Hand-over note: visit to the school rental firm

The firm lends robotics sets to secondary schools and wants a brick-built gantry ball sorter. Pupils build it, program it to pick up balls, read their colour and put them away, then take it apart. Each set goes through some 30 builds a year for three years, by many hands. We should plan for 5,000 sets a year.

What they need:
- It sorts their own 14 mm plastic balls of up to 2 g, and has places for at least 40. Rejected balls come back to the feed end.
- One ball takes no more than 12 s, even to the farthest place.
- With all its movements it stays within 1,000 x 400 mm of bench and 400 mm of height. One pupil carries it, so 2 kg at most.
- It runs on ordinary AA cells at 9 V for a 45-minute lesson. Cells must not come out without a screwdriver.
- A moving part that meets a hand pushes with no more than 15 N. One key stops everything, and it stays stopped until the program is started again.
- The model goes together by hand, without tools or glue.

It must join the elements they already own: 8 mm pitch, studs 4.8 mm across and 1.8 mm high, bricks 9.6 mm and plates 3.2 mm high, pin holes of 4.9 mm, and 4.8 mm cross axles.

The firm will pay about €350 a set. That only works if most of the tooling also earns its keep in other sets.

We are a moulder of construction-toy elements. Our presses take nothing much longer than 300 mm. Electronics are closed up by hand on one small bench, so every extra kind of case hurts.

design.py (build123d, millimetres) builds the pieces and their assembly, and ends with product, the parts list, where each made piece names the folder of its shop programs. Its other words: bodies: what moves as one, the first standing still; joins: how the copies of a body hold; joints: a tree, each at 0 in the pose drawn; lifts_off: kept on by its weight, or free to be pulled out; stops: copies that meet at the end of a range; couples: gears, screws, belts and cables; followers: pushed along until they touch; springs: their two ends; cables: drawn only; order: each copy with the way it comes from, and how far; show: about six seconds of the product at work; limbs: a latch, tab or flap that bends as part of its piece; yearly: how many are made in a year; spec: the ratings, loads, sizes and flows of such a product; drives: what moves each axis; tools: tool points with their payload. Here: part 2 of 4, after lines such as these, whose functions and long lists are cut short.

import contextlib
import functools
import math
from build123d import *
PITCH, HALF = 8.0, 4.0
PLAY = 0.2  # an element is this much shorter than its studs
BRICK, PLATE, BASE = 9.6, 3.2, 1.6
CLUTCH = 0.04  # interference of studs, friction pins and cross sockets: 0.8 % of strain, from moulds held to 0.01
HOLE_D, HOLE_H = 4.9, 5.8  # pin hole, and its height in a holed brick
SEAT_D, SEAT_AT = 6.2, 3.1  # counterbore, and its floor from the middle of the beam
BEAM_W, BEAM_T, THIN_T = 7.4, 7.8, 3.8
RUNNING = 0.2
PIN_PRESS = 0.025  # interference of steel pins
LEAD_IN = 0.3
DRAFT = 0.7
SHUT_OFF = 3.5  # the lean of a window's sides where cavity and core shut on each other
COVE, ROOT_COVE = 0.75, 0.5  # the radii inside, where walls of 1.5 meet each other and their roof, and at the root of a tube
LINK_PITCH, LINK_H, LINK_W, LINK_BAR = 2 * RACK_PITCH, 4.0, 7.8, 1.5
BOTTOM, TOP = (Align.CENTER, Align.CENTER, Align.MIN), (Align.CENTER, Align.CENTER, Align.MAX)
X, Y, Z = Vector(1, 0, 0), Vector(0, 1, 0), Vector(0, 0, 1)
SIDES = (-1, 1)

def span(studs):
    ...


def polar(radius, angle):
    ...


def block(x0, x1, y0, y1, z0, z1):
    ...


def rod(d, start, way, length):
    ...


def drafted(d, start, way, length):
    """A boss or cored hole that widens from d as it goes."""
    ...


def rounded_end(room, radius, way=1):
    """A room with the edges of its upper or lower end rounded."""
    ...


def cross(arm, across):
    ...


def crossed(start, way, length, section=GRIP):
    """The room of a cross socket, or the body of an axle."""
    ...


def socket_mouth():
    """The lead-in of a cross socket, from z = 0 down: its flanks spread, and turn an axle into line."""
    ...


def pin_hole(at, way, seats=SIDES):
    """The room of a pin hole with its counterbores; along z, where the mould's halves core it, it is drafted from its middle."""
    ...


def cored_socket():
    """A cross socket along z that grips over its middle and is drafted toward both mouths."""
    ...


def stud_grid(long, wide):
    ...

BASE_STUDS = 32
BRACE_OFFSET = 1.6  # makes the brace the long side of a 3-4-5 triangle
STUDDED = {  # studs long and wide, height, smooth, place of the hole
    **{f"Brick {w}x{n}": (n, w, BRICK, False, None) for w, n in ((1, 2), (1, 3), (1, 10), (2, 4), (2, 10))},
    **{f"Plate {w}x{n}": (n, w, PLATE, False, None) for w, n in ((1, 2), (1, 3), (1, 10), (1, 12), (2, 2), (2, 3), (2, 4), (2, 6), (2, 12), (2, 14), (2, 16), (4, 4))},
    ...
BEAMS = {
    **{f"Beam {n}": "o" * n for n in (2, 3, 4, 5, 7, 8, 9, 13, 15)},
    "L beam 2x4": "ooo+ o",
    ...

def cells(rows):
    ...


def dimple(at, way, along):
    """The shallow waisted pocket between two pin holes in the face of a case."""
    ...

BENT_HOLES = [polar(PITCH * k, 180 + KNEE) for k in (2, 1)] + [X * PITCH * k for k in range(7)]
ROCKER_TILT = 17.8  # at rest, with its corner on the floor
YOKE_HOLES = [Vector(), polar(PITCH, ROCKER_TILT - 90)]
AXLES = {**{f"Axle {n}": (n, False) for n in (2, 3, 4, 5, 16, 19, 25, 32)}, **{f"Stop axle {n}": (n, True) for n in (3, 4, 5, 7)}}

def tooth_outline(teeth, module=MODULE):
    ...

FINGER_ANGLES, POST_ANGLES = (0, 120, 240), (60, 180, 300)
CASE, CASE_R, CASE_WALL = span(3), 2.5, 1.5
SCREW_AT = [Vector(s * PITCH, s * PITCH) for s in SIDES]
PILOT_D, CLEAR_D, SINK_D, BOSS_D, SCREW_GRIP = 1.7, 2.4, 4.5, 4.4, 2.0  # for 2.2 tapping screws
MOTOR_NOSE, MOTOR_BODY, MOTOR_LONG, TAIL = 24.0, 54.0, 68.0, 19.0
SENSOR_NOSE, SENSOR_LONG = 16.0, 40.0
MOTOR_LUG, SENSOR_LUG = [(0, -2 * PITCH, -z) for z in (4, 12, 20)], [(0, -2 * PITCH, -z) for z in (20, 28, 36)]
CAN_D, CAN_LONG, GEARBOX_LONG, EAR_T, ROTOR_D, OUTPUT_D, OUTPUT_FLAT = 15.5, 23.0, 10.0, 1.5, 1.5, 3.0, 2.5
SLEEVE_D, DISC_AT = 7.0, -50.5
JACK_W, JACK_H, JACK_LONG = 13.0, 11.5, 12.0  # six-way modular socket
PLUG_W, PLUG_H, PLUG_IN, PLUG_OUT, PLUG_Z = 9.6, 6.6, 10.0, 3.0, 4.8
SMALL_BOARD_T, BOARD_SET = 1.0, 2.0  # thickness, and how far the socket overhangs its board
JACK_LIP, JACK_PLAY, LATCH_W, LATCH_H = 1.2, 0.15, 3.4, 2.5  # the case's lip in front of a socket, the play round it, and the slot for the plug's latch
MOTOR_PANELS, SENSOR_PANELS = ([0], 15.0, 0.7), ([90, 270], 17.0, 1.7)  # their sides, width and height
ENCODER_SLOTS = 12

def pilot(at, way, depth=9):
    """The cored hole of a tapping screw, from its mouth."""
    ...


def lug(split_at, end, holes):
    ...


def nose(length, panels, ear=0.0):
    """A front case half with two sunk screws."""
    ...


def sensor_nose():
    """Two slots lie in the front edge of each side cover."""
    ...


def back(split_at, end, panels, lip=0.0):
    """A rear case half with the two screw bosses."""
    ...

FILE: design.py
def jack_window(end):
    """A socket's pocket, with its lead-in, and the T-shaped window for the plug in the lip that keeps the socket in."""
    wide, high = JACK_W + 2 * JACK_PLAY, JACK_H + 2 * JACK_PLAY
    with BuildPart() as room:
        with BuildSketch(Plane.XY.offset(end)):
            Rectangle(wide, high)
        extrude(amount=CASE_WALL - LEAD_IN)
        extrude(room.faces().sort_by(Axis.Z)[-1], amount=LEAD_IN + 0.05, taper=-45)
        with BuildSketch(Plane.XY.offset(end)):
            with Locations((0, PLUG_Z - JACK_H / 2)):
                Rectangle(PLUG_W + 2 * RUNNING, PLUG_H + 2 * RUNNING)
                Rectangle(LATCH_W + RUNNING, PLUG_H / 2 + LATCH_H, align=(Align.CENTER, Align.MIN))
        extrude(amount=-JACK_LIP - 1)
    return room.part


def lip_window(s, reach=CASE, grow=0.0):
    """Opens the side wall where a pin's lip springs out behind a hole in the face."""
    return block(*sorted((s * (PITCH + 2.1 - grow), s * reach)), -2.4 - grow, 2.4 + grow, -PITCH - 0.1 - grow, grow - HALF - SEAT_AT)


def make_motor_nose():
    with BuildPart() as part:
        add([nose(MOTOR_NOSE, MOTOR_PANELS, EAR_T), lug(-MOTOR_NOSE, -LEAD_IN, MOTOR_LUG)])
        with BuildSketch(Plane.XY.offset(-BEAM_T - PLAY / 2)):
            Rectangle(CASE - 2.4, BEAM_W + 0.4)
            Circle(SLEEVE_D / 2 + 1.6)
        extrude(amount=BEAM_T - 1, taper=-DRAFT)
        add([room for s in SIDES for room in pin_hole((s * PITCH, 0, -HALF), Z)], mode=Mode.SUBTRACT)
        add([drafted(SLEEVE_D + RUNNING, -Z * PITCH, Z, PITCH), *map(lip_window, SIDES)], mode=Mode.SUBTRACT)
    return part.part


def make_motor_back():
    with BuildPart() as part:
        add(back(-MOTOR_NOSE, -MOTOR_BODY, MOTOR_PANELS))
        with BuildSketch(Plane.XY.offset(-MOTOR_BODY)):
            RectangleRounded(TAIL, TAIL, CASE_R)
        extrude(amount=MOTOR_BODY - MOTOR_LONG - JACK_LIP, taper=DRAFT)
        chamfer(part.faces().sort_by(Axis.Z)[0].edges(), 0.6)
        with BuildSketch(Plane.XY.offset(CASE_WALL - MOTOR_BODY)):
            RectangleRounded(TAIL - 2 * CASE_WALL, TAIL - 2 * CASE_WALL, 1)
            with Locations([at * 1.04 for at in SCREW_AT]):
                RectangleRounded(BOSS_D + 1.2, BOSS_D + 1.2, 2.2, mode=Mode.SUBTRACT)
        extrude(amount=MOTOR_BODY - MOTOR_LONG, taper=DRAFT, mode=Mode.SUBTRACT)
        add(jack_window(-MOTOR_LONG), mode=Mode.SUBTRACT)
    return part.part


def flatted(d, flat, z0, z1):
    """A shaft with a flat, or the room for one."""
    return rod(d, Z * z0, Z, z1 - z0) & block(-d, flat - d / 2, -d, d, z0, z1)


OUTPUT_FROM = GEARBOX_LONG - MOTOR_NOSE


def make_motor_output():
    with BuildPart() as part:
        add([drafted(SLEEVE_D - 0.25, -Z * PLAY, -Z, PITCH), drafted(SLEEVE_D + 1.4, Z * (OUTPUT_FROM + PLAY), Z, -OUTPUT_FROM - PITCH - 1.5 * PLAY)])
        add([crossed(-Z * PITCH, Z, PITCH), Pos(Z=-PLAY) * socket_mouth(), flatted(OUTPUT_D - CLUTCH, OUTPUT_FLAT - CLUTCH, OUTPUT_FROM, -PITCH - 1)], mode=Mode.SUBTRACT)
    return part.part


def make_gearbox():
    with BuildPart() as part:
        with BuildSketch(Plane.XY.offset(-MOTOR_NOSE)):
            SlotCenterToCenter(2 * SCREW_AT[0].length, BOSS_D - 0.2, rotation=45)
            with Locations(SCREW_AT):
                Circle(CLEAR_D / 2, mode=Mode.SUBTRACT)
        extrude(amount=EAR_T)
        add(rod(CAN_D, -Z * MOTOR_NOSE, Z, GEARBOX_LONG))
        add([rod(5, -Z * MOTOR_NOSE, Z, 1.5), rod(CAN_D - 3, Z * (1.5 - MOTOR_NOSE), Z, GEARBOX_LONG - 3), rod(OUTPUT_D + 0.1, -Z * MOTOR_NOSE, Z, GEARBOX_LONG)], mode=Mode.SUBTRACT)
    return part.part


def make_gearbox_input():
    with BuildPart() as part:
        add(rod(4, Z * (1.6 - MOTOR_NOSE), Z, 3))
        add(flatted(ROTOR_D - CLUTCH, ROTOR_D - 0.2 - CLUTCH, -MOTOR_NOSE, 0), mode=Mode.SUBTRACT)
    return part.part


def make_gearbox_output():
    with BuildPart() as part:
        add([rod(CAN_D - 3.2, Z * (4.8 - MOTOR_NOSE), Z, GEARBOX_LONG - 6.4), rod(OUTPUT_D, Z * (OUTPUT_FROM - 2), Z, 2.1), flatted(OUTPUT_D, OUTPUT_FLAT, OUTPUT_FROM, -PITCH - 1.3)])
    return part.part


def can(d, long, boss, shaft):
    """A motor's can, its face at z = 0."""
    with BuildPart() as part:
        Cylinder(d / 2, long, align=TOP)
        chamfer(part.edges().filter_by(GeomType.CIRCLE), 0.5)
        Cylinder(boss / 2, 1.4, align=BOTTOM)
        add([rod(shaft + 0.06, -Z * long, Z, long + 2), rod(d - 5, -Z * (long - 2), Z, long - 4)], mode=Mode.SUBTRACT)
    return part.part


def armature(d, long, shaft, front, rear):
    with BuildPart() as part:
        add([rod(d - 5.6, -Z * (long - 2.1), Z, long - 4.2), rod(shaft, -Z * long, Z, long + 1.5), flatted(shaft, shaft - 0.2, 1.5, front)])
        if rear:
            add(flatted(shaft, shaft - 0.2, -long - rear, -long))
    return part.part


TERMINAL_D, TERMINAL_X, TERMINAL_DRILL = 0.7, 3.9, 0.8


def make_motor_can():
    """Its two terminals are bent down either side of the encoder disc; the board is soldered on them."""
    knee, below = DISC_AT + MOTOR_NOSE, JACK_H / 2 + SMALL_BOARD_T + 0.4
    with BuildPart() as part:
        add(can(CAN_D, CAN_LONG, 5 + CLUTCH, ROTOR_D))
        for s in SIDES:
            add(block(s * TERMINAL_X - 0.5, s * TERMINAL_X + 0.5, -5, -4.4, knee - 0.5, -CAN_LONG))
            add(rod(TERMINAL_D, (s * TERMINAL_X, -below, knee), Y, below - 4.7))
    return part.part


def make_motor_armature():
    return armature(CAN_D, CAN_LONG, ROTOR_D, 4.5, 5.5)


def make_encoder_disc():
    with BuildPart() as part:
        Cylinder(4.6, 1)
        with PolarLocations(4.1, ENCODER_SLOTS):
            Box(1.6, 0.9, 1, mode=Mode.SUBTRACT)
        Cylinder(1.6, 3)
        add(flatted(ROTOR_D - CLUTCH, ROTOR_D - 0.2 - CLUTCH, -2, 2), mode=Mode.SUBTRACT)
    return part.part


def light_barrier(gap, height):
    """A two-channel fork that stands on z = 0; its gap lies across x."""
    with BuildPart() as part:
        Box(gap + 3, HALF, height, align=BOTTOM)
        add(block(-gap / 2, gap / 2, -HALF, HALF, 0.8, height), mode=Mode.SUBTRACT)
    return part.part


def make_light_barrier():
    return light_barrier(2, 3.8)


def make_wide_light_barrier():
    return light_barrier(4, 6.2)


def make_socket():
    """Stands on z = 0, its mouth at x = 0 facing -x."""
    with BuildPart() as part:
        add(block(0, JACK_LONG, -JACK_W / 2, JACK_W / 2, 0, JACK_H))
        top = PLUG_Z + PLUG_H / 2
        add([block(0, PLUG_IN + 0.1, -PLUG_W / 2 - 0.1, PLUG_W / 2 + 0.1, PLUG_Z - PLUG_H / 2 - 0.1, top + 0.1), block(0, PLUG_IN, -LATCH_W / 2, LATCH_W / 2, top, top + 1.8),
             block(1.5, 5, -LATCH_W / 2, LATCH_W / 2, top, top + LATCH_H)], mode=Mode.SUBTRACT)
    return part.part


def make_upright_socket():
    """The same body, with its solder tails at the end opposite its mouth."""
    return make_socket()


def make_plug():
    top = PLUG_Z + PLUG_H / 2
    with BuildPart() as part:
        add(block(-PLUG_OUT, PLUG_IN, -PLUG_W / 2, PLUG_W / 2, PLUG_Z - PLUG_H / 2, top))
        with BuildSketch(Plane.XZ):
            Polygon((PLUG_IN - 2, top), (PLUG_IN - 1, top), (4.5, top + 1.7), (1.6, top + 2.2), (1.6, top + 1.7), (-PLUG_OUT, top + 1.7), (-PLUG_OUT, top + 1), (4.5, top + 1), align=None)
        extrude(amount=1.5, both=True)
    return part.part


BOOT_T, BOOT_DROP = 2.0, 1.0


def make_angled_plug():
    """Its lead leaves downward, through a boot."""
    with BuildPart() as part:
        add([make_plug(), block(-PLUG_OUT - BOOT_T / 2, BOOT_T / 2 - PLUG_OUT, -PLUG_W / 2, PLUG_W / 2, PLUG_Z - PLUG_H / 2 - BOOT_DROP, PLUG_Z + PLUG_H / 2)])
    return part.part


def bare_board(outline, thick=SMALL_BOARD_T, holes=(), drill=CLEAR_D):
    with BuildPart() as part:
        with BuildSketch():
            Polygon(*outline, align=None)
            for at in holes:
                with Locations(at):
                    Circle(drill / 2, mode=Mode.SUBTRACT)
        extrude(amount=thick)
    return part.part


def strip(long, wide):
    return [(0, -wide / 2), (long, -wide / 2), (long, wide / 2), (0, wide / 2)]


TOUCH_BOARD_END = 1 - SENSOR_NOSE
ENCODER_OUTLINE = strip(MOTOR_LONG - BOARD_SET - MOTOR_NOSE - CAN_LONG - 0.1, 10.4)  # x runs inward from the socket's end; the can backs it against the plug's push
TOUCH_OUTLINE = strip(SENSOR_LONG - BOARD_SET + TOUCH_BOARD_END, 10.4)
COLOUR_OUTLINE = [(-9.5, -2.5), (-2.5, -9.5), (8.5, -9.5), (9.5, -8.5), (9.5, 2.5), (2.5, 9.5), (-8.5, 9.5), (-9.5, 8.5)]  # stands across the case, between the screw bosses
FORK_X = DISC_AT + MOTOR_LONG - BOARD_SET
MOTOR_PADS = [Vector(FORK_X, s * TERMINAL_X) for s in SIDES]
PRESS_TRAVEL, SWITCH_AT, SWITCH_LONG, STEM_D = 3.0, -17.0, 8.0, 2.5
SWITCH_X = SWITCH_AT - SWITCH_LONG / 2 + SENSOR_LONG - BOARD_SET
SPRING_D, SPRING_WIRE, SPRING_FITTED, SPRING_FREE = 7.0, 0.45, 14.0, 18.0
LENS_D, LENS_OUT, LENS_T, BARREL_D = 8.0, 4.0, 2.5, 10.6
CHAMBER_D, SEPTUM_T, CHIP_X, CHIP_H = 7.2, 1.7, 2.0, 1.2  # lamps at +x, each under a light guide of its own
COLOUR_BOARD_Z = JACK_LONG - SENSOR_LONG
COLOUR_FACE = COLOUR_BOARD_Z + SMALL_BOARD_T


def make_encoder_board():
    return bare_board(ENCODER_OUTLINE, holes=MOTOR_PADS, drill=TERMINAL_DRILL)


def make_touch_board():
    return bare_board(TOUCH_OUTLINE)


def make_colour_board():
    return bare_board(COLOUR_OUTLINE)


def make_sensor_back():
    with BuildPart() as part:
        add([back(-SENSOR_NOSE, -SENSOR_LONG, SENSOR_PANELS, JACK_LIP), lug(-SENSOR_NOSE, LEAD_IN - SENSOR_LONG, SENSOR_LUG)])
        add(jack_window(-SENSOR_LONG), mode=Mode.SUBTRACT)
    return part.part


def star(grow=0.0):
    reach, tip, waist = 8.8 + grow, 0.9 + grow, 2.7 + grow
    return [Vector(x, y).rotate(Axis.Z, 90 * k) for k in range(4) for x, y in ((reach, -tip), (reach, tip), (waist, waist))]


def make_touch_nose():
    """Two notched ribs take the end of the board, and with it the plug's push."""
    with BuildPart() as part:
        add(sensor_nose())
        with BuildSketch(Plane.XY.offset(-SENSOR_NOSE)):
            with Locations([(s * 3.1, -7.7) for s in SIDES]):
                Rectangle(1.1, 5.8)
        extrude(amount=SENSOR_NOSE - 1, taper=-DRAFT)
        add(block(-HALF, HALF, -JACK_H / 2 - SMALL_BOARD_T - 0.1, 0.1 - JACK_H / 2, -SENSOR_NOSE, TOUCH_BOARD_END + 0.1), mode=Mode.SUBTRACT)
        with BuildSketch():
            Polygon(*star(RUNNING), align=None)
            Circle(SLEEVE_D / 2 + RUNNING)
        extrude(amount=-CASE_WALL, mode=Mode.SUBTRACT)
    return part.part


def make_plunger():
    flange, proud = -CASE_WALL - 1.5, 6.0
    with BuildPart() as part:
        add(rod(10, Z * flange, Z, 1.5))
        with BuildSketch(Plane.XY.offset(flange)):
            Polygon(*star(), align=None)
        extrude(amount=PRESS_TRAVEL - flange, taper=DRAFT)
        add([drafted(SLEEVE_D - 0.3, Z * proud, -Z, proud - flange - 1), drafted(5, Z * (SWITCH_AT + PRESS_TRAVEL), Z, flange - SWITCH_AT - PRESS_TRAVEL)])
        add([Pos(Z=proud - HALF) * cored_socket(), rod(STEM_D - CLUTCH, Z * SWITCH_AT, Z, PRESS_TRAVEL + 3), drafted(STEM_D - 0.6, Z * (flange - 1), -Z, 7.5)], mode=Mode.SUBTRACT)
    return part.part


def make_plunger_spring():
    with BuildPart() as part:
        Cylinder(SPRING_D / 2, SPRING_FITTED, align=BOTTOM)
        Cylinder(SPRING_D / 2 - SPRING_WIRE, SPRING_FITTED, align=BOTTOM, mode=Mode.SUBTRACT)
    return part.part


def make_push_switch():
    with BuildPart() as part:
        add(block(-HALF, HALF, -JACK_H / 2, HALF, SWITCH_AT - SWITCH_LONG, SWITCH_AT))
        add(rod(STEM_D + 0.1, Z * SWITCH_AT, -Z, SWITCH_LONG - 1), mode=Mode.SUBTRACT)
    return part.part


def make_switch_stem():
    with BuildPart() as part:
        add(rod(STEM_D, Z * (SWITCH_AT - 3.5), Z, PRESS_TRAVEL + 6.3))
    return part.part


def half_moon(d, flat):
    """The part of a circle beyond a chord at x = flat."""
    with BuildSketch() as section:
        Circle(d / 2)
        with Locations((flat, 0)):
            Rectangle(d, d, align=(Align.MIN, Align.CENTER), mode=Mode.INTERSECT)
    return section.sketch


def make_colour_nose():
    """Its barrel runs back to the board and bears on it;"""
    shoulder = LENS_OUT - LENS_T
    with BuildPart() as part:
        add([sensor_nose(), drafted(BARREL_D, Z * LENS_OUT, -Z, LENS_OUT)])
        with BuildSketch(Plane.XY.offset(-1)):
            Circle(BARREL_D / 2)
        extrude(amount=COLOUR_FACE + 1, taper=DRAFT)
        for turn in (0, 180):
            extrude(Pos(Z=shoulder) * Rot(Z=turn) * half_moon(LENS_D + RUNNING / 2, SEPTUM_T / 2), amount=LENS_T, dir=Z, mode=Mode.SUBTRACT)
            extrude(Pos(Z=shoulder) * Rot(Z=turn) * half_moon(CHAMBER_D, SEPTUM_T / 2), amount=shoulder - COLOUR_FACE, dir=-Z, taper=-DRAFT, mode=Mode.SUBTRACT)
    return part.part


def make_light_guide():
    """Half of the clear window,"""
    shoulder, flat = LENS_OUT - LENS_T, (SEPTUM_T + RUNNING / 2) / 2
    with BuildPart() as part:
        extrude(Pos(Z=shoulder) * half_moon(LENS_D, flat), amount=LENS_T, dir=Z)
        extrude(Pos(Z=shoulder) * half_moon(CHAMBER_D - RUNNING, flat), amount=shoulder - COLOUR_FACE - CHIP_H - RUNNING, dir=-Z, taper=DRAFT)
    return part.part


# ---- Large servo: side view in the xy plane about its hub, the socket toward -x
SERVO_MODULE, SERVO_PIN, SERVO_FACE = 0.5, 2.0, 3.0
LAYERS = (-HALF, 0, HALF)
TRAIN = [  # from the hub to the encoder: teeth toward the hub, teeth toward the motor, their layers, and the way from the wheel before
    ("Servo hub", 52, 52, 2, 2, 0), ("Servo idler 40", 40, 40, 2, 2, 204), ("Servo wheel 40", 13, 40, 2, 1, 218), ("Servo wheel 30", 10, 30, 1, 0, 200),
    ("Servo idler 30", 30, 30, 0, 0, 184), ("Servo pinion", 10, 10, 0, 0, 180), ("Encoder wheel", 30, 30, 0, 0, 166),
]
TRAIN_AT = [Vector()]
for before, after in zip(TRAIN, TRAIN[1:]):
    TRAIN_AT.append(TRAIN_AT[-1] + polar(SERVO_MODULE * (before[2] + after[1]) / 2, after[5]))
SERVO_CAN_D, SERVO_CAN_LONG, SERVO_CAN_AT = 28.0, 14.4, 2.0
HUB_D, NECK_R, NECK_H, BODY_H = 23.0, 12.5, 8.0, 18.0
BODY_OUTLINE = [(-88, -33), (-79, -42), (-53, -42), (-46, -35), (-46, -10), (-52, -4.3), (-79, -4.3), (-88, -14)]
SERVO_END, SERVO_JACK_Y = -100.0, -24.0
SERVO_SCREWS = [(Vector(-51, -9.5), BODY_H), (Vector(-52, -36), BODY_H), (Vector(-5, -18), NECK_H)]
SERVO_LUG = [Vector(x, 0, -HALF) for x in (-72, -64, -56)]
SERVO_MOUNTS = [Vector(-84, y) for y in (-8, -40)]
SERVO_BOARD_X = SERVO_END + CASE_WALL + 0.3
SERVO_FORK = Vector(TRAIN_AT[-1].X - SERVO_BOARD_X, -LAYERS[0])
SERVO_OUTLINE = [(0, -6), (15.5, -6), (15.5, -1), (24, -1), (24, 8.5), (13, 8.5), (13, 6), (0, 6)]
SERVO_PADS = [Vector(16.8, 0.8), Vector(22.9, 0.8)]
CUFF_W, CUFF_H, CUFF_T, STEP_W, STEP_H, STEP_R = 34.0, 25.0, 2.0, 26.0, 21.0, 2.0
CUFF_X = SERVO_MOUNTS[0].X - HALF - PLAY / 2 - CUFF_T


def servo_form(wall):
    """One half of the case, or with a wall the room inside it, whose corners are rounded."""
    neck, coved = TRAIN_AT[:4], lambda form: rounded_end(form, COVE) if wall else form
    with BuildPart() as part:
        with BuildSketch():
            Circle(NECK_R + 3 - wall)
            for a, b in zip(neck, neck[1:]):
                SlotCenterPoint((a + b) / 2, b, 2 * (NECK_R - wall))
        add(coved(extrude(amount=NECK_H - wall, taper=DRAFT, mode=Mode.PRIVATE)))
        with BuildSketch() as body:
            Polygon(*BODY_OUTLINE, align=None)
            if wall:
                offset(amount=-wall, kind=Kind.INTERSECTION)
                fillet(body.vertices(), CASE_WALL)
        add(coved(extrude(amount=BODY_H - wall, taper=DRAFT, mode=Mode.PRIVATE)))
        for x0, high, wide in ((SERVO_END, 16.2, 16.4), (SERVO_END + HALF, STEP_H, STEP_W)):  # the larger step leaves room under the socket's pins
            with BuildSketch():
                with Locations((x0 + wall, SERVO_JACK_Y - 0.5)):
                    Rectangle(-85 - x0, high - 2 * wall, align=(Align.MIN, Align.CENTER))
            step = extrude(amount=wide / 2 - wall, taper=DRAFT, mode=Mode.PRIVATE)
            if not wall:
                step = step.fillet(STEP_R, step.faces().sort_by(Axis.Z)[-1].edges().sort_by(Axis.X)[1:3])
            elif x0 > SERVO_END:  # the smaller step is the pocket of the square socket
                step = step.fillet(COVE, step.edges().filter_by(lambda edge: edge.center().Z > 1))
            add(step)
    return part.part


def pin_reach(k, side):
    """How far from the joint of the shells the boss for that wheel's pin ends."""
    layers = [LAYERS[n] * side for n in TRAIN[k][3:5]]
    return max(layers) + SERVO_FACE / 2 + RUNNING / 2


def can_notch(less=0.0):
    """The locating notch in the rim of the servo motor's end cap, or the key that enters it."""
    r = SERVO_CAN_D / 2
    return block(r - 1.5 + less, r + 0.5, less - 1.5, 1.5 - less, -SERVO_CAN_LONG - 0.5, 2.5 - less - SERVO_CAN_LONG)


def notch(at, long, wide, high):
    """A window that is open to the joint of two shells: so long and wide at its top, and wider toward the joint on all sides."""
    spread = 2 * high * math.tan(math.radians(SHUT_OFF))
    with BuildPart() as room:
        with BuildSketch():
            with Locations(at):
                Rectangle(long + spread, wide + spread)
        extrude(amount=high, taper=SHUT_OFF)
    return room.part


def plug_window():
    """Half of the T-shaped window in the servo's end."""
    x, middle, long = SERVO_END + CASE_WALL / 2, SERVO_JACK_Y - JACK_H / 2 + PLUG_Z, CASE_WALL + 1
    with BuildPart() as room:
        add(notch((x, middle), long, PLUG_H + 2 * RUNNING, PLUG_W / 2 + RUNNING))
        add(notch((x, middle + PLUG_H / 2), long, 2 * LATCH_H, (LATCH_W + RUNNING) / 2))
    return room.part


def servo_shell(side):
    with BuildPart() as room:
        add(servo_form(CASE_WALL))
        with BuildSketch():
            with Locations(SERVO_MOUNTS):
                Rectangle(PITCH + 0.4, BEAM_W + 0.4)
        extrude(amount=BODY_H, taper=-DRAFT, mode=Mode.SUBTRACT)
    with BuildPart() as part:
        add(servo_form(0))
        add(room.part, mode=Mode.SUBTRACT)
        for at, high in SERVO_SCREWS:
            add(drafted(SINK_D + 1.8 if side < 0 or high < BODY_H else BOSS_D, at + Z * (high if high < BODY_H else 0), Z * (-1 if high < BODY_H else 1), high - (high == BODY_H)))
        with BuildSketch():
            with Locations(SERVO_MOUNTS):
                Rectangle(PITCH + 0.2, BEAM_W + 0.2)
        extrude(amount=span(3) / 2, taper=DRAFT)
        with BuildSketch():
            for s in SIDES:  # barbs for the cuff
                edge = SERVO_JACK_Y - 0.5 + s * (STEP_H / 2 - 0.3)
                Polygon(*[(CUFF_X - 2.4, edge), (CUFF_X - 0.1, edge), (CUFF_X - 0.1, edge + s * 0.8), (CUFF_X - 0.5, edge + s * 0.8)][::s], align=None)
        extrude(amount=2)
        for k in (1, 2, 3, *((4, 6) if side < 0 else ())):
            floor, low = NECK_H if k < 4 else BODY_H, pin_reach(k, side)
            add(drafted(BOSS_D - 0.2, TRAIN_AT[k] + Z * low, Z, floor - 1 - low))
            bore, depth = SERVO_PIN + (RUNNING / 2 if side > 0 else -PIN_PRESS), 7.1 if k < 4 else 12.1
            grip = max(depth - 2.8, low)
            add([rod(bore, TRAIN_AT[k] + Z * grip, Z, depth - grip), drafted(bore, TRAIN_AT[k] + Z * grip, -Z, PITCH)], mode=Mode.SUBTRACT)
        if side > 0:
            add(drafted(SERVO_CAN_D + 2.4, TRAIN_AT[5] + Z * (BODY_H - 4.4), Z, 3.4))
            add(rod(SERVO_CAN_D - CLUTCH, TRAIN_AT[5], Z, BODY_H - CASE_WALL), mode=Mode.SUBTRACT)
            add(Pos(TRAIN_AT[5] + Z * SERVO_CAN_AT) * Rot(X=180) * can_notch(RUNNING))  # keeps the motor from turning
            with BuildSketch():
                with Locations((SERVO_BOARD_X + JACK_LONG + 0.6, SERVO_JACK_Y + HALF)):
                    Rectangle(1.1, HALF)  # backs the socket
            extrude(amount=BODY_H - 1, taper=-DRAFT)
        else:
            with BuildSketch():
                with Locations((SERVO_LUG[1].X, -0.6)):
                    RectangleRounded(span(3), BEAM_W + 1.2, 1.5)
            extrude(amount=BEAM_T + PLAY / 2, taper=DRAFT)
            add([room for at in SERVO_LUG for room in pin_hole(at + Z * PITCH, Z)], mode=Mode.SUBTRACT)
        add(rod(HUB_D + RUNNING, (0, 0, 0), Z, BODY_H), mode=Mode.SUBTRACT)
        add(plug_window(), mode=Mode.SUBTRACT)
        add([rod(HOLE_D, at + Vector(-HALF - 1, 0, z), X, PITCH) for at in SERVO_MOUNTS for z in (0, PITCH)], mode=Mode.SUBTRACT)
        add([dimple(at + Vector(-HALF, 0, HALF), -X, Z) for at in SERVO_MOUNTS], mode=Mode.SUBTRACT)
        for at, high in SERVO_SCREWS:
            rooms = [rod(CLEAR_D, at, Z, high), drafted(SINK_D - 0.1, at + Z * SCREW_GRIP, Z, high)] if side < 0 else [pilot(at, Z, min(high, 9))]
            add(rooms, mode=Mode.SUBTRACT)
        if side < 0:
            mirror(about=Plane.XY, mode=Mode.REPLACE)
    return part.part


def make_servo_shell_left():
    return servo_shell(-1)


def make_servo_shell_right():
    return servo_shell(1)


def make_servo_cuff():
    """Snapped over the socket end, it holds the shells together there."""
    with BuildPart() as part:
        with BuildSketch():
            RectangleRounded(CUFF_W, CUFF_H, 2)
            RectangleRounded(STEP_W + RUNNING, STEP_H + RUNNING, STEP_R, mode=Mode.SUBTRACT)
        extrude(amount=CUFF_T)
    return part.part


def servo_wheel(k, hub_to=None):
    _, first, second, *layers, _ = TRAIN[k]
    with BuildPart() as part:
        for teeth, layer in {(first, layers[0]), (second, layers[1])}:
            reach = SERVO_FACE if teeth == second else HALF
            extrude(Pos(Z=LAYERS[layer] + SERVO_FACE / 2) * tooth_outline(teeth, SERVO_MODULE), amount=-reach)
        if hub_to:
            add(drafted(BOSS_D - 0.6, Z * hub_to, -Z, hub_to - LAYERS[layers[0]]))
        Cylinder((SERVO_PIN + RUNNING) / 2, 2 * PITCH, mode=Mode.SUBTRACT)
    return part.part


def make_servo_idler_40():
    return servo_wheel(1)


def make_servo_wheel_40():
    return servo_wheel(2)


def make_servo_wheel_30():
    return servo_wheel(3)


def make_servo_idler_30():
    return servo_wheel(4, SERVO_CAN_AT - RUNNING)


def make_encoder_wheel():
    with BuildPart() as part:
        add(servo_wheel(6, SERVO_CAN_AT - RUNNING))
        with PolarLocations(4.7, ENCODER_SLOTS):
            Box(2, 1, 2 * PITCH, mode=Mode.SUBTRACT)
    return part.part


def make_servo_pinion():
    with BuildPart() as part:
        extrude(Pos(Z=LAYERS[0]) * tooth_outline(TRAIN[5][1], SERVO_MODULE), amount=SERVO_FACE / 2, both=True)
        add(Rot(X=180) * flatted(SERVO_PIN - CLUTCH, SERVO_PIN - 0.2 - CLUTCH, 0, PITCH), mode=Mode.SUBTRACT)
    return part.part


def make_servo_hub():
    end, inside, mid = span(3) / 2, NECK_H - CASE_WALL - RUNNING, LAYERS[2]
    with BuildPart() as part:
        for s in SIDES:
            add([drafted(HUB_D - 0.25, Z * s * end, -Z * s, end - inside), drafted(HUB_D + 1, Z * s * inside, -Z * s, inside - s * mid)])
        extrude(Pos(Z=mid) * tooth_outline(TRAIN[0][1], SERVO_MODULE), amount=SERVO_FACE / 2, both=True)
        holes = [(polar(PITCH, 90 * k), HOLE_D - 0.4) for k in range(4)] + [(polar(7.4, 45 + 90 * k), 3.8) for k in range(4)]
        add([drafted(d, at + Z * mid, Z * s, 2 * PITCH) for at, d in holes for s in SIDES], mode=Mode.SUBTRACT)
        add([crossed((0, 0, 0), Z, PITCH), drafted(HOLE_D, Z, -Z, 2 * PITCH), drafted(HOLE_D, Z * (PITCH - 1), Z, PITCH)], mode=Mode.SUBTRACT)
    return part.part


def make_servo_can():
    with BuildPart() as part:
        add(can(SERVO_CAN_D, SERVO_CAN_LONG, 6, SERVO_PIN))
        add(can_notch(), mode=Mode.SUBTRACT)
    return part.part


def make_servo_armature():
    return armature(SERVO_CAN_D, SERVO_CAN_LONG, SERVO_PIN, 7.5, 0)


def make_servo_board():
    return bare_board(SERVO_OUTLINE)


def dowel(d, length):
    with BuildPart() as part:
        Cylinder(d / 2, length, align=BOTTOM)
        chamfer(part.edges().filter_by(GeomType.CIRCLE), d / 10)
    return part.part


def make_gear_pin():
    return dowel(SERVO_PIN, 14)


def make_chain_pin():
    """ISO 8740."""
    with BuildPart() as part:
        add(dowel(LINK_BAR, 8))
        with BuildSketch():
            with PolarLocations(LINK_BAR / 2, 3):
                Rectangle(0.14, 0.14, rotation=45)
        extrude(amount=8, mode=Mode.SUBTRACT)
    return part.part


def tapping_screw(length, d=2.2):
    with BuildPart() as part:
        with BuildSketch(Plane.XZ):
            Polygon((0, -length), (0.2, -length), (d / 2, 1.76 - length), (d / 2, 0), (2.1, 0), (2.1, 1.06), (1.4, 1.83), (0, 1.83), align=None)
        revolve(axis=Axis.Z)
        add(crossed(Z * 0.8, Z, 2, cross(0.5, 2.2)), mode=Mode.SUBTRACT)
    return part.part


def make_screw():
    return tapping_screw(9.5)


def make_short_screw():
    return tapping_screw(6.5)


# ---- Controller: the origin in the middle of the joint between its shells
BOX_L, BOX_W, BOX_LOW, BOX_HIGH, BOX_WALL = 112.0, 72.0, 25.6, 16.8, 1.8
BOX_SCREWS = [Vector(i * 40, j * 31) for i in SIDES for j in SIDES]
MOUNT_XS, MOUNT_Z = [s * 3 * PITCH for s in SIDES], HALF - BOX_LOW
COVER_SCREWS, HOLDER_SCREWS = [Vector(0, s * 30.8) for s in SIDES], [Vector(s * 49, 14) for s in SIDES]
COVER_T, HOLDER_L, HOLDER_W, HOLDER_H, HOLDER_EAR = 1.6, 91.0, 55.0, 16.0, 5.0
CELL_D, CELL_LONG, CELL_STEP = 14.3, 50.3, 14.7  # IEC LR6
BOX_FLOOR, BOX_COVE = BOX_WALL - BOX_LOW, BOX_WALL / 2
MAIN_BOARD_T = 1.6
MAIN_OUTLINE = [(-53.8, -33), (-52.8, -34), (52.8, -34), (53.8, -33), (53.8, 33), (52.8, 34), (-52.8, 34), (-53.8, 33)]
PORT_X, PORTS_Y = BOX_L / 2 - JACK_LIP, [15 * (k - 1.5) for k in range(4)]
USB_AT, USB_W, USB_H, USB_LONG = Vector(0, 35.2), 7.7, 4.0, 9.2  # the mouth of the mini-B socket by which programs are loaded
SIDE_HOLES_X, SIDE_HOLE_Z, LOW_HOLE_Z = [s * x for s in SIDES for x in (16, 24, 32)], 10.4, -5.6
SIDE_HOLES = [Vector(x, s * (BOX_W / 2 - HALF), SIDE_HOLE_Z) for x in SIDE_HOLES_X for s in SIDES]
DIMPLES_X = [x + HALF for x in SIDE_HOLES_X if x + PITCH in SIDE_HOLES_X]
SCREEN_X, HUMP_L, HUMP_W, HUMP_H, WINDOW_L, WINDOW_W, DISPLAY_T = 27.0, 50.0, 60.0, 5.0, 32.0, 44.0, 2.8
KEYS = [(-28, 0, 9, 9), (-39, 0, 8, 14), (-17, 0, 8, 14), (-28, -14, 10, 13), (-28, 14, 10, 13), (-8, 20, 6, 12)]  # x, y, length, width; the last is the stop key
SWITCH_H, KEY_GAP, KEY_PROUD, KEY_STEM_D = 1.6, 0.3, 1.0, 5.0  # the switches close in 0.15, under 1.5 N, which shortens a stem by 0.3
KEY_STEM_Z = SWITCH_H + KEY_GAP
MAT_T, KEYPAD_LEGS = 1.5, [(-40, -19), (-40, 24), (-7, -19), (-16, 24)]
BATTERY_PADS, RIBBON_AT = Vector(30, 24), Vector(12, 0)
SOUND_HOLES = [Vector(9 + HALF * k, -30) for k in range(3)]  # in the board, beside its sounder
VENTS = [(10.5 - 0.6 * k, -3 - 2.2 * k) for k in range(4)]  # half length and level
RELIEF, SEAM_X = 0.4, 36.5  # the depth of the shells' surface detail, and the place of the base's upright seams
KEY_SURROUND = [(17, 9), (10, 9), (7, 12), (7, 22.5)]  # a quarter of it, about the middle key
CORNER_RELIEF = [(57, 4), (53, 4), (50, 10), (44, 10), (39, 17), (57, 17)]  # x and z on the long sides


def box_half(height, way):
    with BuildPart() as part:
        with BuildSketch():
            RectangleRounded(BOX_L, BOX_W, 3)
        extrude(amount=way * height, taper=DRAFT)
        fillet(part.faces().sort_by(Axis.Z)[-(way > 0)].edges(), 2)
        with BuildSketch():
            RectangleRounded(BOX_L - 2 * BOX_WALL, BOX_W - 2 * BOX_WALL, 1.4)
        room = extrude(amount=way * (height - BOX_WALL), taper=DRAFT, mode=Mode.PRIVATE)
        add(rounded_end(room, BOX_COVE, way), mode=Mode.SUBTRACT)
    return part.part


def side_hole(x, z, s, depth):
    face = Vector(x, s * BOX_W / 2, z)
    return [drafted(HOLE_D - 0.1, face - Y * s * depth, Y * s, depth), drafted(SEAT_D, face - Y * s * (HALF - SEAT_AT), Y * s, 1)]

def make_controller_base():
    with BuildPart() as part:
        add(box_half(BOX_LOW, -1))
        add([drafted(SINK_D + 1.6, at - Z * MAIN_BOARD_T, -Z, BOX_LOW - MAIN_BOARD_T - 1) for at in BOX_SCREWS])
        with BuildSketch(Plane.XY.offset(-MAIN_BOARD_T)):
            with Locations([at + Y * math.copysign(1.8, at.Y) for at in BOX_SCREWS]):
                Rectangle(SINK_D + 1.8, 3.2)  # joins each boss to the wall
        extrude(amount=MAIN_BOARD_T + 1.5 - BOX_LOW, taper=-DRAFT - 0.3)
        add([drafted(BOSS_D + 0.4, at + Z * (BOX_FLOOR + HOLDER_EAR), -Z, HOLDER_EAR + 0.5) for at in HOLDER_SCREWS])
        with BuildSketch(Plane.XY.offset(BOX_FLOOR + HOLDER_EAR)):
            with Locations([at * 1.02 for at in COVER_SCREWS]):
                RectangleRounded(BOSS_D + 0.4, BOSS_D + 1.8, 0.6)
        extrude(amount=-HOLDER_EAR - 0.2, taper=-DRAFT)
        for s in SIDES:
            with BuildSketch(Plane.XY.offset(MOUNT_Z + BEAM_W / 2)):
                with Locations([(x, s * (BOX_W / 2 - HALF)) for x in MOUNT_XS]):
                    Rectangle(BEAM_W, 2 * SEAT_AT - 0.2)
            extrude(amount=-BEAM_W + 0.6, taper=-DRAFT)
        with Locations((0, 0, -BOX_LOW)):
            Box(HOLDER_L - 2.4, HOLDER_W - 2.4, 2 * BOX_WALL, mode=Mode.SUBTRACT)
        add([room for at in BOX_SCREWS for room in (rod(CLEAR_D, at, -Z, BOX_LOW), drafted(SINK_D - 0.1, at - Z * (MAIN_BOARD_T + SCREW_GRIP), -Z, BOX_LOW))], mode=Mode.SUBTRACT)
        add([pilot(at - Z * BOX_LOW, Z, BOX_WALL + HOLDER_EAR) for at in COVER_SCREWS] + [pilot(at + Z * (BOX_FLOOR + HOLDER_EAR), -Z, BOX_WALL + HOLDER_EAR) for at in HOLDER_SCREWS], mode=Mode.SUBTRACT)
        add([room for x in MOUNT_XS for s in SIDES for room in pin_hole((x, s * (BOX_W / 2 - HALF), MOUNT_Z), Y, (s,))], mode=Mode.SUBTRACT)
        add([room for i in SIDES for s in SIDES for room in side_hole(i * 32, LOW_HOLE_Z, s, BOX_WALL + 0.4)], mode=Mode.SUBTRACT)
        add([block(-x, x, s * BOX_W / 2 - 2.5, s * BOX_W / 2 + 2.5, z - 0.5, z + 0.5) for x, z in VENTS for s in SIDES], mode=Mode.SUBTRACT)
        with BuildSketch():
            with GridLocations(2 * SEAM_X, BOX_W, 2, 2):
                Rectangle(1, 2 * RELIEF)
        extrude(amount=-BOX_LOW, taper=-DRAFT, mode=Mode.SUBTRACT)
    return part.part


def hump(wall):
    """The raised housing of the screen, or with a wall the room inside it."""
    with BuildPart() as part:
        with BuildSketch(Plane.XY.offset(BOX_HIGH - wall - 0.01)):
            with Locations((SCREEN_X, 0)):
                RectangleRounded(HUMP_L - 2 * wall, HUMP_W - 2 * wall, 5 - wall)
        extrude(amount=HUMP_H + 0.01, taper=20)
    return part.part


def port_windows():
    """A T-shaped window in front of each of the eight sockets, and a plain one round the USB socket."""
    x, through, top = (BOX_L - BOX_WALL) / 2, BOX_WALL + 1, PLUG_Z + PLUG_H / 2
    tee = ((PLUG_W + 2 * RUNNING, top + RUNNING), (LATCH_W + RUNNING, top + LATCH_H))
    return [*(notch((s * x, y), through, wide, high) for s in SIDES for y in PORTS_Y for wide, high in tee), notch(USB_AT, USB_W + 0.5, through, USB_H + 0.3)]


def make_controller_top():
    with BuildPart() as part:
        add(box_half(BOX_HIGH, 1))
        add(hump(0))
        fillet(part.faces().filter_by(Plane.XY).sort_by(Axis.Z)[-2].inner_wires()[0].edges(), BOX_COVE)  # round the hump's foot
        add(rounded_end(hump(BOX_WALL), BOX_COVE), mode=Mode.SUBTRACT)
        with BuildSketch():
            with Locations([at + Y * math.copysign(0.9, at.Y) for at in BOX_SCREWS]):
                RectangleRounded(BOSS_D - 0.6, BOSS_D + 1.4, 0.6)
        extrude(amount=BOX_HIGH - 1.4, taper=-DRAFT)
        with BuildSketch():
            Rectangle(BOX_L, BOX_W - 2 * (HALF + SEAT_AT - RUNNING))
        middle = extrude(amount=BOX_HIGH, taper=DRAFT, mode=Mode.PRIVATE)
        for x in SIDE_HOLES_X:
            with BuildSketch(Plane.XZ):
                with Locations((x, SIDE_HOLE_Z)):
                    Circle(BEAM_W / 2 - 0.3)
                    Trapezoid(BEAM_W - 0.6, BOX_HIGH - SIDE_HOLE_Z - 1, 91, align=(Align.CENTER, Align.MIN))
            sleeve = extrude(amount=BOX_W / 2 - 1.2, both=True, mode=Mode.PRIVATE)
            add(sleeve - middle)
        add([room for at in SIDE_HOLES for room in pin_hole(at, Y, (math.copysign(1, at.Y),))], mode=Mode.SUBTRACT)
        add([dimple((x, s * BOX_W / 2, SIDE_HOLE_Z), Y * s, X) for x in DIMPLES_X for s in SIDES], mode=Mode.SUBTRACT)
        for s in SIDES:
            with BuildSketch(Plane((0, s * (BOX_W / 2 - RELIEF), 0), X, Vector(0, -1, -s * math.tan(math.radians(DRAFT))))):
                for i in SIDES:
                    Polygon(*[(i * x, z) for x, z in CORNER_RELIEF][::-i], align=None)
            extrude(amount=-s, mode=Mode.SUBTRACT)
        with BuildSketch(Plane.XY.offset(BOX_HIGH - RELIEF)):
            with Locations(KEYS[0][:2]):
                Polygon(*[(i * x, j * y) for i, j in ((1, 1), (-1, 1), (-1, -1), (1, -1)) for x, y in KEY_SURROUND[::i * j]], align=None)
        extrude(amount=RELIEF, mode=Mode.SUBTRACT)
        add([pilot(at, Z) for at in BOX_SCREWS], mode=Mode.SUBTRACT)
        with BuildSketch():
            with Locations([Rot(Z=turn) * Pos(PORT_X + RUNNING, y) for turn in (0, 180) for y in PORTS_Y]):
                Rectangle(2.1, JACK_W + 0.5, align=(Align.MAX, Align.CENTER))  # the sockets' pockets
        extrude(amount=JACK_H + PLAY, taper=DRAFT, mode=Mode.SUBTRACT)
        add(port_windows(), mode=Mode.SUBTRACT)
        with BuildSketch(Plane.XY.offset(BOX_HIGH - BOX_WALL)):
            for x, y, long, wide in KEYS:
                with Locations((x, y)):
                    RectangleRounded(long + 0.6, wide + 0.6, 2.3)
            with Locations((SCREEN_X, 0)):
                RectangleRounded(WINDOW_L, WINDOW_W, 1)
        extrude(amount=PITCH, mode=Mode.SUBTRACT)
    return part.part


def make_battery_cover():
    with BuildPart() as part:
        with BuildSketch():
            RectangleRounded(HOLDER_L + 1, BOX_W - 5, 3)
            with Locations(COVER_SCREWS):
                Circle(CLEAR_D / 2, mode=Mode.SUBTRACT)
        extrude(amount=-COVER_T)
        with BuildSketch():
            with GridLocations(1, CELL_LONG / 2, 1, 2):
                Rectangle(HOLDER_L - 4, 1.1)  # ribs that keep the cells in their bays
        extrude(amount=BOX_WALL + CELL_Z - CELL_D / 2 - 0.25, taper=DRAFT)
    return part.part


CELLS_X, CELL_Z = [CELL_STEP * (k - 2.5) for k in range(6)], CELL_D / 2 + 0.2


def make_battery_holder():
    """Open toward -z, with sprung contacts at the ends of its six bays."""
    with BuildPart() as part:
        Box(HOLDER_L, HOLDER_W, HOLDER_H, align=BOTTOM)
        Box(HOLDER_L - 2.4, HOLDER_W - 2.4, CELL_Z + 3, align=BOTTOM, mode=Mode.SUBTRACT)
        add([rod(CELL_D + 0.2, (x, 1.2 - HOLDER_W / 2, CELL_Z), Y, HOLDER_W - 2.4) for x in CELLS_X], mode=Mode.SUBTRACT)
        add([rod(5, (x, s * CELL_LONG / 2, CELL_Z), Y * s, 1.5) for x in CELLS_X for s in SIDES])
        with BuildSketch(Plane.XY.offset(HOLDER_EAR)):
            with Locations(HOLDER_SCREWS):
                Rectangle(PITCH, PITCH)
                Circle(CLEAR_D / 2, mode=Mode.SUBTRACT)
        extrude(amount=COVER_T)
    return part.part


def make_cell():
    with BuildPart() as part:
        Cylinder(CELL_D / 2, CELL_LONG - 1.2, align=BOTTOM)
        chamfer(part.edges().filter_by(GeomType.CIRCLE), 0.4)
        Cylinder(2.55, CELL_LONG, align=BOTTOM)
    return part.part


def make_main_board():
    return bare_board(MAIN_OUTLINE, MAIN_BOARD_T, BOX_SCREWS + SOUND_HOLES)


def make_usb_socket():
    """Mini-B. Stands on z = 0, its mouth at y = 0 facing +y."""
    with BuildPart() as part:
        add(block(-USB_W / 2, USB_W / 2, -USB_LONG, 0, 0, USB_H))
        add(block(-3.45, 3.45, -5.8, 0, 0.45, USB_H - 0.45), mode=Mode.SUBTRACT)
        add(block(-2.5, 2.5, -6, -0.8, 1.9, 2.9))
    return part.part


def make_display():
    with BuildPart() as part:
        Box(WINDOW_L + 6, WINDOW_W + 4, DISPLAY_T, align=TOP)
    return part.part


def make_keypad():
    """A rubber mat on four legs; under each key a stem reaches down to a switch on the board."""
    under = BOX_HIGH - BOX_WALL - MAT_T
    with BuildPart() as part:
        with BuildSketch(Plane.XY.offset(under)):
            with Locations((-23.5, 2.5)):
                RectangleRounded(41, 50, 3)
        extrude(amount=MAT_T)
        for x, y, long, wide in KEYS:
            with BuildSketch(Plane.XY.offset(under + MAT_T)):
                with Locations((x, y)):
                    RectangleRounded(long, wide, 2)
            extrude(amount=BOX_WALL + KEY_PROUD, taper=3)
            add(drafted(KEY_STEM_D, (x, y, KEY_STEM_Z), Z, under - KEY_STEM_Z))
        add([drafted(3, (x, y, 0), Z, under) for x, y in KEYPAD_LEGS])
    return part.part


# ---- The set: every copy with its place, its body, its joins and the step that puts it
FRONT = -Y
COLOURS = {
    "": "#c8c8c8", "Grey": "#9a9a9a", "Dark": "#4a4a48", "Black": "#1e1e1e", "White": "#f4f4f2", "Yellow": "#f2cd37", "Blue": "#2f5fb0", "Azure": "#4aa8d8",
    "Sky": "#8dbde6", "Red": "#c8402f", "Brown": "#8a5a48", "Rust": "#74382a", "Tan": "#b08850", "Cream": "#dfdac6",
}
MATES = {"stud": ("clutch", "press"), "waist": ("hole", "press"), "shank": ("hole", "snap"), "shaft": ("socket", "press")}  # a long pin's waist holds by friction
STUD_FIELDS = {**{shape: size[:4] for shape, size in STUDDED.items()}, "Baseplate": (BASE_STUDS, BASE_STUDS, BASE, False), "Slope": (1, 1, BRICK, True),
               "Ramp": (4, 1, BRICK, False), "Rack": (4, 1, PLATE, True), "Rail tile": (6, 1, PLATE, True), "Lifter": (3, 1, PLATE, True)}
FEATURES = {
    "Bent beam": {"hole": BENT_HOLES[:-1], "socket": BENT_HOLES[-1:]},
    "Axle joiner": {"hole": [Vector()], "socket": [X * s * PITCH for s in SIDES]},
    "Rod socket": {"hole": [Vector()], "socket": [X * 2 * PITCH]},
    "End post": {"hole": [Vector(), X * 2 * PITCH]},
    "Pin joiner": {"hole": [Z * s * HALF for s in SIDES]},
    "Stud bush": {"socket": [Z * 2], "stud": [Z * PITCH]},
    "Jumper": {"clutch": stud_grid(3, 1), "stud": [p + Z * PLATE for p in stud_grid(2, 1)]},
    "Lifter yoke": {"hole": YOKE_HOLES, "socket": [Vector(0, PITCH + 2, s * PITCH) for s in SIDES]},
    "Finger": {"socket": [Vector(), X * PITCH]},
    "Axle pin": {"shank": [-Z * HALF], "shaft": [Z * HALF]},
    **{shape: {"shank": [-Z * HALF]} for shape in ("Stud pin", "Pivot pin", "Lead clip")},
    "Rod guide": {"shank": [Z * PITCH * k for k in (-1, 3)], "waist": [Z * PITCH * 2]},
    "Bevel gear": {"socket": [Z * PITCH]},
    "Gripper head": {"hole": [Vector(s * 2 * PITCH, 0, 2 * PITCH) for s in SIDES], "socket": [polar(PITCH, a) for a in POST_ANGLES]},
    "Gripper disc": {"socket": [polar(PITCH, a) for a in POST_ANGLES]},
    "Motor nose": {"hole": [*map(Vector, MOTOR_LUG), *(Vector(s * PITCH, 0, -HALF) for s in SIDES)]},
    "Motor output": {"socket": [-Z * HALF]},
    "Sensor back": {"hole": [*map(Vector, SENSOR_LUG)]},
    "Servo shell left": {"hole": SERVO_LUG},
    "Servo hub": {"socket": [Z * HALF]},
    "Controller base": {"hole": [Vector(x, s * (BOX_W / 2 - HALF), MOUNT_Z) for x in MOUNT_XS for s in SIDES]},
    "Controller top": {"hole": SIDE_HOLES},
    **{shape: {"hole": [Vector()]} for shape in ("Spacer", "Chain dog")},
    **{shape: {"socket": [Vector()]} for shape in ("Bush", "Half bush", "Gear 8", "Gear 12", "Gear 16", "Gear 20", "Gear 24", "Pinion 20", "Finger gear", "Worm", "Wheel")},
    **{shape: {"shank": [Z * (PITCH * k - HALF) for k in (0, n - 1)], "waist": [Z * (PITCH * k - HALF) for k in range(1, n - 1)]} for shape, n in (("Pin", 2), ("Pin 3", 3), ("Pin 4", 4))},
    **{shape: {"shaft": [Z * 2 * k for k in range(1 - 2 * n, 2 * n)]} for shape, (n, _) in AXLES.items()},
    **{shape: {kind: [Vector(i, j) * PITCH - Z * (kind == "clutch") * BEAM_T / 2 for (i, j), cell in cells(rows).items() if cell in marks]
               for kind, marks in (("hole", "oxy"), ("socket", "+XY"), ("clutch", "s|"))} for shape, rows in BEAMS.items()},
    **{shape: {"clutch": stud_grid(long, wide), "stud": [] if smooth else [p + Z * height for p in stud_grid(long, wide)],
               "hole": [Vector(STUDDED[shape][4], 0, HOLE_H)] if shape in STUDDED and STUDDED[shape][4] is not None else []}
       for shape, (long, wide, height, smooth) in STUD_FIELDS.items()},
}


def at(x, y, z, along=X, up=Z):
    return Plane((x, y, z), along, up).location


def laid(x, y, z, along, across):
    """A beam's place: its first row runs along, its further rows follow across."""
    return at(x, y, z, along, along.cross(across))


def spin(x, y, z, way, angle=0):
    """A round piece's place: its axis points that way, and it is turned about it."""
    return at(x, y, z, Y if way.X else X, way) * Rot(Z=angle)


def point(place, p):
    return (place * Pos(p)).position


def heading(place, way):
    return point(place, way) - place.position


def xyz(v):
    return [round(c, 4) + 0.0 for c in v]


class Kit:
    """Lists the copies as they are put. Studs, pins and axles that meet their mates in one body are joined."""

    def __init__(self):
        self.places, self.kinds, self.bodies, self.joins, self.steps, self.met = {}, {}, {"frame": []}, [], [], {}
        self.frame, self.body = Location(), "frame"

    def copy(self, shape, place, colour="", body=None):
        name, body, place = f"{colour} {shape[0].lower()}{shape[1:]}" if colour else shape, body or self.body, self.frame * place
        self.kinds[name] = shape, colour
        self.places.setdefault(name, []).append(place)
        copy, spots = f"{name}-{len(self.places[name])}", [place.position]
        self.bodies.setdefault(body, []).append(copy)
        for kind, points in FEATURES.get(shape, {}).items():
            for p in points:
                spots.append(point(place, p))
                self.met.setdefault((kind, body, *(round(c + 0.013, 1) for c in spots[-1])), []).append(copy)
        return copy, [(min(c) - HALF - 0.3, max(c) + HALF + 0.3) for c in zip(*spots)]

    def step(self, names, way):
        """way: one straight move out of place, a list of such moves, or how it is made in place."""
        if isinstance(way, str):
            self.steps.append({"put": names, "in_place": way})
        elif isinstance(way, list):
            self.steps.append({"put": names, "path": [xyz(heading(self.frame, move)) for move in way]})
        else:
            self.steps.append({"put": names, "from": xyz(heading(self.frame, way.normalized())), "travel": round(way.length if way.length > 1.5 else 5 * PITCH, 1)})

    def put(self, shape, places, way=Z, colour="", body=None):
        """Copies that come the same way; neighbours go in steps of their own."""
        made, batches = [self.copy(shape, place, colour, body) for place in (places if isinstance(places, list) else [places])], []
        clear = lambda box, other: any(a[1] < b[0] or b[1] < a[0] for a, b in zip(box, other))
        for copy, box in made:
            batch = next((batch for batch in batches if all(clear(box, other) for other in batch.values())), None)
            batches.append({copy: box}) if batch is None else batch.update({copy: box})
        for batch in batches:
            self.step(list(batch), way)
        return [copy for copy, _ in made] if isinstance(places, list) else made[0][0]

    def unit(self, parts, way):
        """The fixed and moving parts of one bought unit: shape, place and body of each."""
        names = [self.copy(shape, place, body=body)[0] for shape, place, body in parts]
        self.step(names, way)
        return names

    def join(self, how, first, *others):
        self.joins += [[first, other, how] for other in others]

    @contextlib.contextmanager
    def within(self, frame=Location(), body=None):
        before = self.frame, self.body
        self.frame, self.body = self.frame * frame, body or self.body
        yield
        self.frame, self.body = before

    @contextlib.contextmanager
    def group(self, name, way, frame=Location(), body=None):
        """Built aside in its own frame, then put as one."""
        outer, self.steps = self.steps, []
        with self.within(frame, body):
            yield
        outer.append({"group": name, "steps": self.steps})
        self.steps = outer
        self.step([f"@{name}"], way)

    def all_joins(self):
        found = {(a, b): how for (kind, *where), copies in self.met.items() if kind in MATES for mate, how in [MATES[kind]]
                 for a in copies for b in self.met.get((mate, *where), [])}
        return [[a, b, how] for (a, b), how in found.items()] + self.joins


build = Kit()
put, group, join = build.put, build.group, build.join
named = {}  # the copies that joints, couples and drives speak of


def row(start, lengths):
    """The middles of elements of these lengths, in studs, laid end to end."""
    return [start + PITCH * (sum(lengths[:k]) + n / 2) for k, n in enumerate(lengths)]


def stack(shapes, x, y, z, along=X, way=1):
    """Elements one on another, upward or downward from z; gives the level that they reach."""
    for shape in shapes:
        height = STUDDED[shape][2]
        put(shape, at(x, y, z + min(way, 0) * height, along), Z * way)
        z += way * height
    return z


def gutter(x, start, studs_long, z):
    """Two rows of slopes along y that fall toward each other."""
    put("Slope", [at(x + s * HALF, y, z, -X * s) for s in SIDES for y in row(start, [1] * studs_long)], colour="Yellow")


def meshing(phase, teeth, other_teeth, toward):
    """The angle of a gear that meshes with one at this angle; toward is the way from that one to it."""
    return toward + 180 + 180 / other_teeth + (toward - phase) * teeth / other_teeth


def worm_angle(wheel_angle, toward):
    """The angle of a worm along x whose groove takes a tooth of an 8-tooth wheel."""
    return toward - 180 + 8 * (wheel_angle - 90)


# ---- Base, posts and rails
POSTS, POST_STEP, POST_Y, POST_X, POST_HOLES = 6, 96, 16, 124, 15
SILL_X, SILL_HOLE_Z = POST_X - PITCH, BASE + HOLE_H
RAIL_Z = BASE + (POST_HOLES - 1) * PITCH
DECK_Z, RAIL_FROM, RAIL_TO = RAIL_Z + BRICK + PLATE, -72, 584
INNER_X, RACK_FROM, TILES_FROM, TILES = SILL_X - 2 * PITCH, -32, -16, 11
POST_YS = [POST_Y + POST_STEP * k for k in range(POSTS)]
BRACES = ((56, -1), (456, 1))  # the foot, and the way it leans
STRIKER_X, STRIKER_Y = -140, RACK_FROM - HALF
POCKET_XS, POCKET_YS = [-56 + 24 * k for k in range(4)], [152 + 24 * k for k in range(11)]


def base():
    put("Baseplate", [at(0, y, 0) for y in row(0, [BASE_STUDS] * 2)], colour="Grey")
    put("Brick 1x10", [at(s * SILL_X, y + POST_STEP / 2, BASE, Y) for s in SIDES for y in POST_YS[:-1]])
    put("Holed brick 1x2", [at(s * SILL_X, y, BASE, Y) for s in SIDES for y in POST_YS])
    put("Brace foot", [at(s * (SILL_X - PITCH), y, BASE, Y * lean) for s in SIDES for y, lean in BRACES])
    # A pocket is a cup of four slopes, each a quarter turn from the last, with their low edges at its middle.
    put("Slope", [Pos(x, y, BASE) * Rot(Z=90 * k) * Pos(HALF, HALF) * Rot(Z=-90) for x in POCKET_XS for y in POCKET_YS for k in range(4)], colour="Yellow")


def rail(s):
    wide_x, top, between = s * (SILL_X - HALF), RAIL_Z + BRICK, [POST_Y + POST_STEP * (k - 0.5) for k in range(POSTS + 1)]
    with group(f"side {s + 1}", X * s):
        put("Brick 2x10", [at(wide_x, y, RAIL_Z, Y) for y in between])
        put("Holed brick 1x2", [at(s * SILL_X, y, RAIL_Z, Y) for y in POST_YS])
        put("Brick 1x2", [at(s * (SILL_X - PITCH), y, RAIL_Z, Y) for y in POST_YS])
        *twelves, six = row(RAIL_FROM + 2 * PITCH, [12] * 6 + [6])
        put("Plate 2x12", [at(wide_x, y, top, Y) for y in twelves])
        put("Plate 2x6", at(wide_x, six, top, Y))
        put("Plate 1x12", [at(s * INNER_X, y, RAIL_Z, Y) for y in POST_YS])
        put("Brick 1x10", [at(s * INNER_X, y, RAIL_Z + PLATE, Y) for y in POST_YS])
        put("Holed brick 1x2", [at(s * INNER_X, y, RAIL_Z + PLATE, Y) for y in between])
        *tiles, stop = row(TILES_FROM, [6] * TILES + [2])
        put("Tile 2x6", [at(s * (INNER_X + HALF), y, DECK_Z, Y) for y in tiles])
        level = stack(["Plate 2x2"] * 2, s * (INNER_X + HALF), stop, DECK_Z)  # higher than a wheel can climb at full speed
        named["wheel stop", s] = put("Tile 2x2", at(s * (INNER_X + HALF), stop, level))
        named["racks", s] = put("Rack", [at(s * SILL_X, y, DECK_Z, Y) for y in row(RACK_FROM, [4] * 18)])
        put("Pin", [spin(s * (POST_X - HALF), y, RAIL_Z + HOLE_H, X * s) for y in POST_YS], X * s, "Black")
        put("Beam 15", [laid(s * POST_X, y, SILL_HOLE_Z, Z, Y) for y in POST_YS], X * s)
        put("Pin", [spin(s * (POST_X - HALF), y, SILL_HOLE_Z, X * s) for y in POST_YS], -X * s, "Black")
    for foot_y, lean in BRACES:
        up = Vector(0, 3 * lean, 4) / 5
        hole = lambda x, k: Vector(s * x, foot_y + lean * BRACE_OFFSET, SILL_HOLE_Z) + up * PITCH * k
        with group(f"brace {s + 1}{lean + 1}", -X * s * 2 * PITCH):
            put("Beam 15", at(*hole(INNER_X, 0), up, X))
            put("Pin", [spin(*hole(INNER_X - HALF, k), X) for k in (12, 14)], -X * s, "Black")
            put("Beam 7", at(*hole(INNER_X - PITCH, 12), up, X), -X * s)
            put("Pin", [spin(*hole(INNER_X + HALF, 0), X), spin(*hole(INNER_X - HALF, 18), X)], X * s, "Black")


def ties_and_striker():
    top, ends = RAIL_Z + BRICK, (RAIL_FROM + PITCH, RAIL_TO - PITCH)
    for shape, x in zip(("Plate 2x16", "Plate 2x14"), row(-SILL_X - HALF, [16, 14])):
        put(shape, [at(x, y, top) for y in ends])
    put("Plate 2x4", [at(PITCH, y, top + PLATE) for y in ends])
    arm_z = DECK_Z + BEAM_T / 2
    put("Striker arm", laid(-SILL_X, STRIKER_Y, arm_z, -X, -Y))
    put("Pin", [spin(STRIKER_X + s * PITCH, STRIKER_Y, arm_z + HALF, Z) for s in SIDES], Z, "Black")
    put("Block 3x3", laid(STRIKER_X - PITCH, STRIKER_Y, arm_z + PITCH, X, Z), Z, "Dark")
    named["striker"] = put("Stud pin", [spin(STRIKER_X + i * PITCH, STRIKER_Y + HALF, arm_z + k * PITCH, Y) for i, k in ((0, 2), (-1, 2), (1, 2), (0, 1), (0, 3))], Y, "Dark")[0]


# ---- Chutes, gate and pickup track
CHUTE_X, CHUTE_Y, CHUTE_FROM, CHUTE_PLATES, REAR_PIER_Y = 64, 128, -208, [16, 16, 16, 12, 3], 424
CHUTE_Z = BASE + 3 * BRICK + 3 * PLATE + HOLE_H
CHUTE_TILT = math.degrees(math.atan2(PLATE, REAR_PIER_Y - PITCH - CHUTE_Y))
TRACK_X, TRACK_FROM, TRACK_PIERS = -28, -48, (28, 124)
GATE_ARM_FALL, FEED_RISE, LEG_AT = 4.42, 4.9, 72  # the gate's arms and the feed chute's leg stand on the floor
GATE_ARM = Pos(TRACK_X, HALF, SILL_HOLE_Z) * Rot(X=GATE_ARM_FALL)
FEED = Pos(point(GATE_ARM, Vector(0, -5 * PITCH, 2 * PITCH))) * Rot(X=-FEED_RISE) * Pos(0, BENT_HOLES[1].X, -BENT_HOLES[1].Y)
ROCKER_AT = point(FEED, Vector(0, -BENT_HOLES[0].X, BENT_HOLES[0].Y))
ROCKER = Pos(ROCKER_AT) * Rot(X=ROCKER_TILT)


def long_chute():
    level = stack(["Brick 2x4"] * 5, CHUTE_X, REAR_PIER_Y, BASE)
    named["chute rest"] = put("Tile 2x2", at(CHUTE_X, REAR_PIER_Y, level))
    put("Slope", [at(CHUTE_X + s * 3 * HALF, REAR_PIER_Y + j * HALF, level, -X * s) for s in SIDES for j in SIDES], colour="Yellow")
    level = stack(["Brick 2x4"] * 3 + ["Plate 2x4"] * 2, CHUTE_X, CHUTE_Y, BASE)
    put("Plate 1x2", [at(CHUTE_X + s * 3 * HALF, CHUTE_Y, level, Y) for s in SIDES])
    with group("long chute", Z, Pos(CHUTE_X, CHUTE_Y, CHUTE_Z)):
        with build.within(Rot(X=CHUTE_TILT), "long chute"):
            floor = BRICK - HOLE_H
            named["chute floor"] = [put(f"Plate 2x{n}", at(0, y, floor, Y)) for y, n in zip(row(CHUTE_FROM, CHUTE_PLATES), CHUTE_PLATES)]
            put("Plate 2x14", at(0, -9 * PITCH, floor - PLATE, Y), -Z)
            put("Plate 2x16", [at(0, y, floor - PLATE, Y) for y in row(3 * PITCH, [16, 16])], -Z)
            put("Plate 4x4", at(-2 * PITCH, -11 * PITCH, floor - 2 * PLATE), -Z)  # the paddle, by which the gripper tips the chute
            put("Tile 1x4", [at(x, -11 * PITCH, floor - PLATE, Y) for x in row(-4 * PITCH, [1] * 3)])
            gutter(0, CHUTE_FROM, sum(CHUTE_PLATES), floor + PLATE)
            put("Holed brick 1x2", [at(s * HALF, 0, -HOLE_H, Y) for s in SIDES], -Z)
        for s in SIDES:
            put("Pivot pin", spin(s * PITCH, 0, 0, -X * s), X * s, "Dark")
            put("Holed brick 1x2", at(s * 3 * HALF, 0, -HOLE_H, Y), X * s)
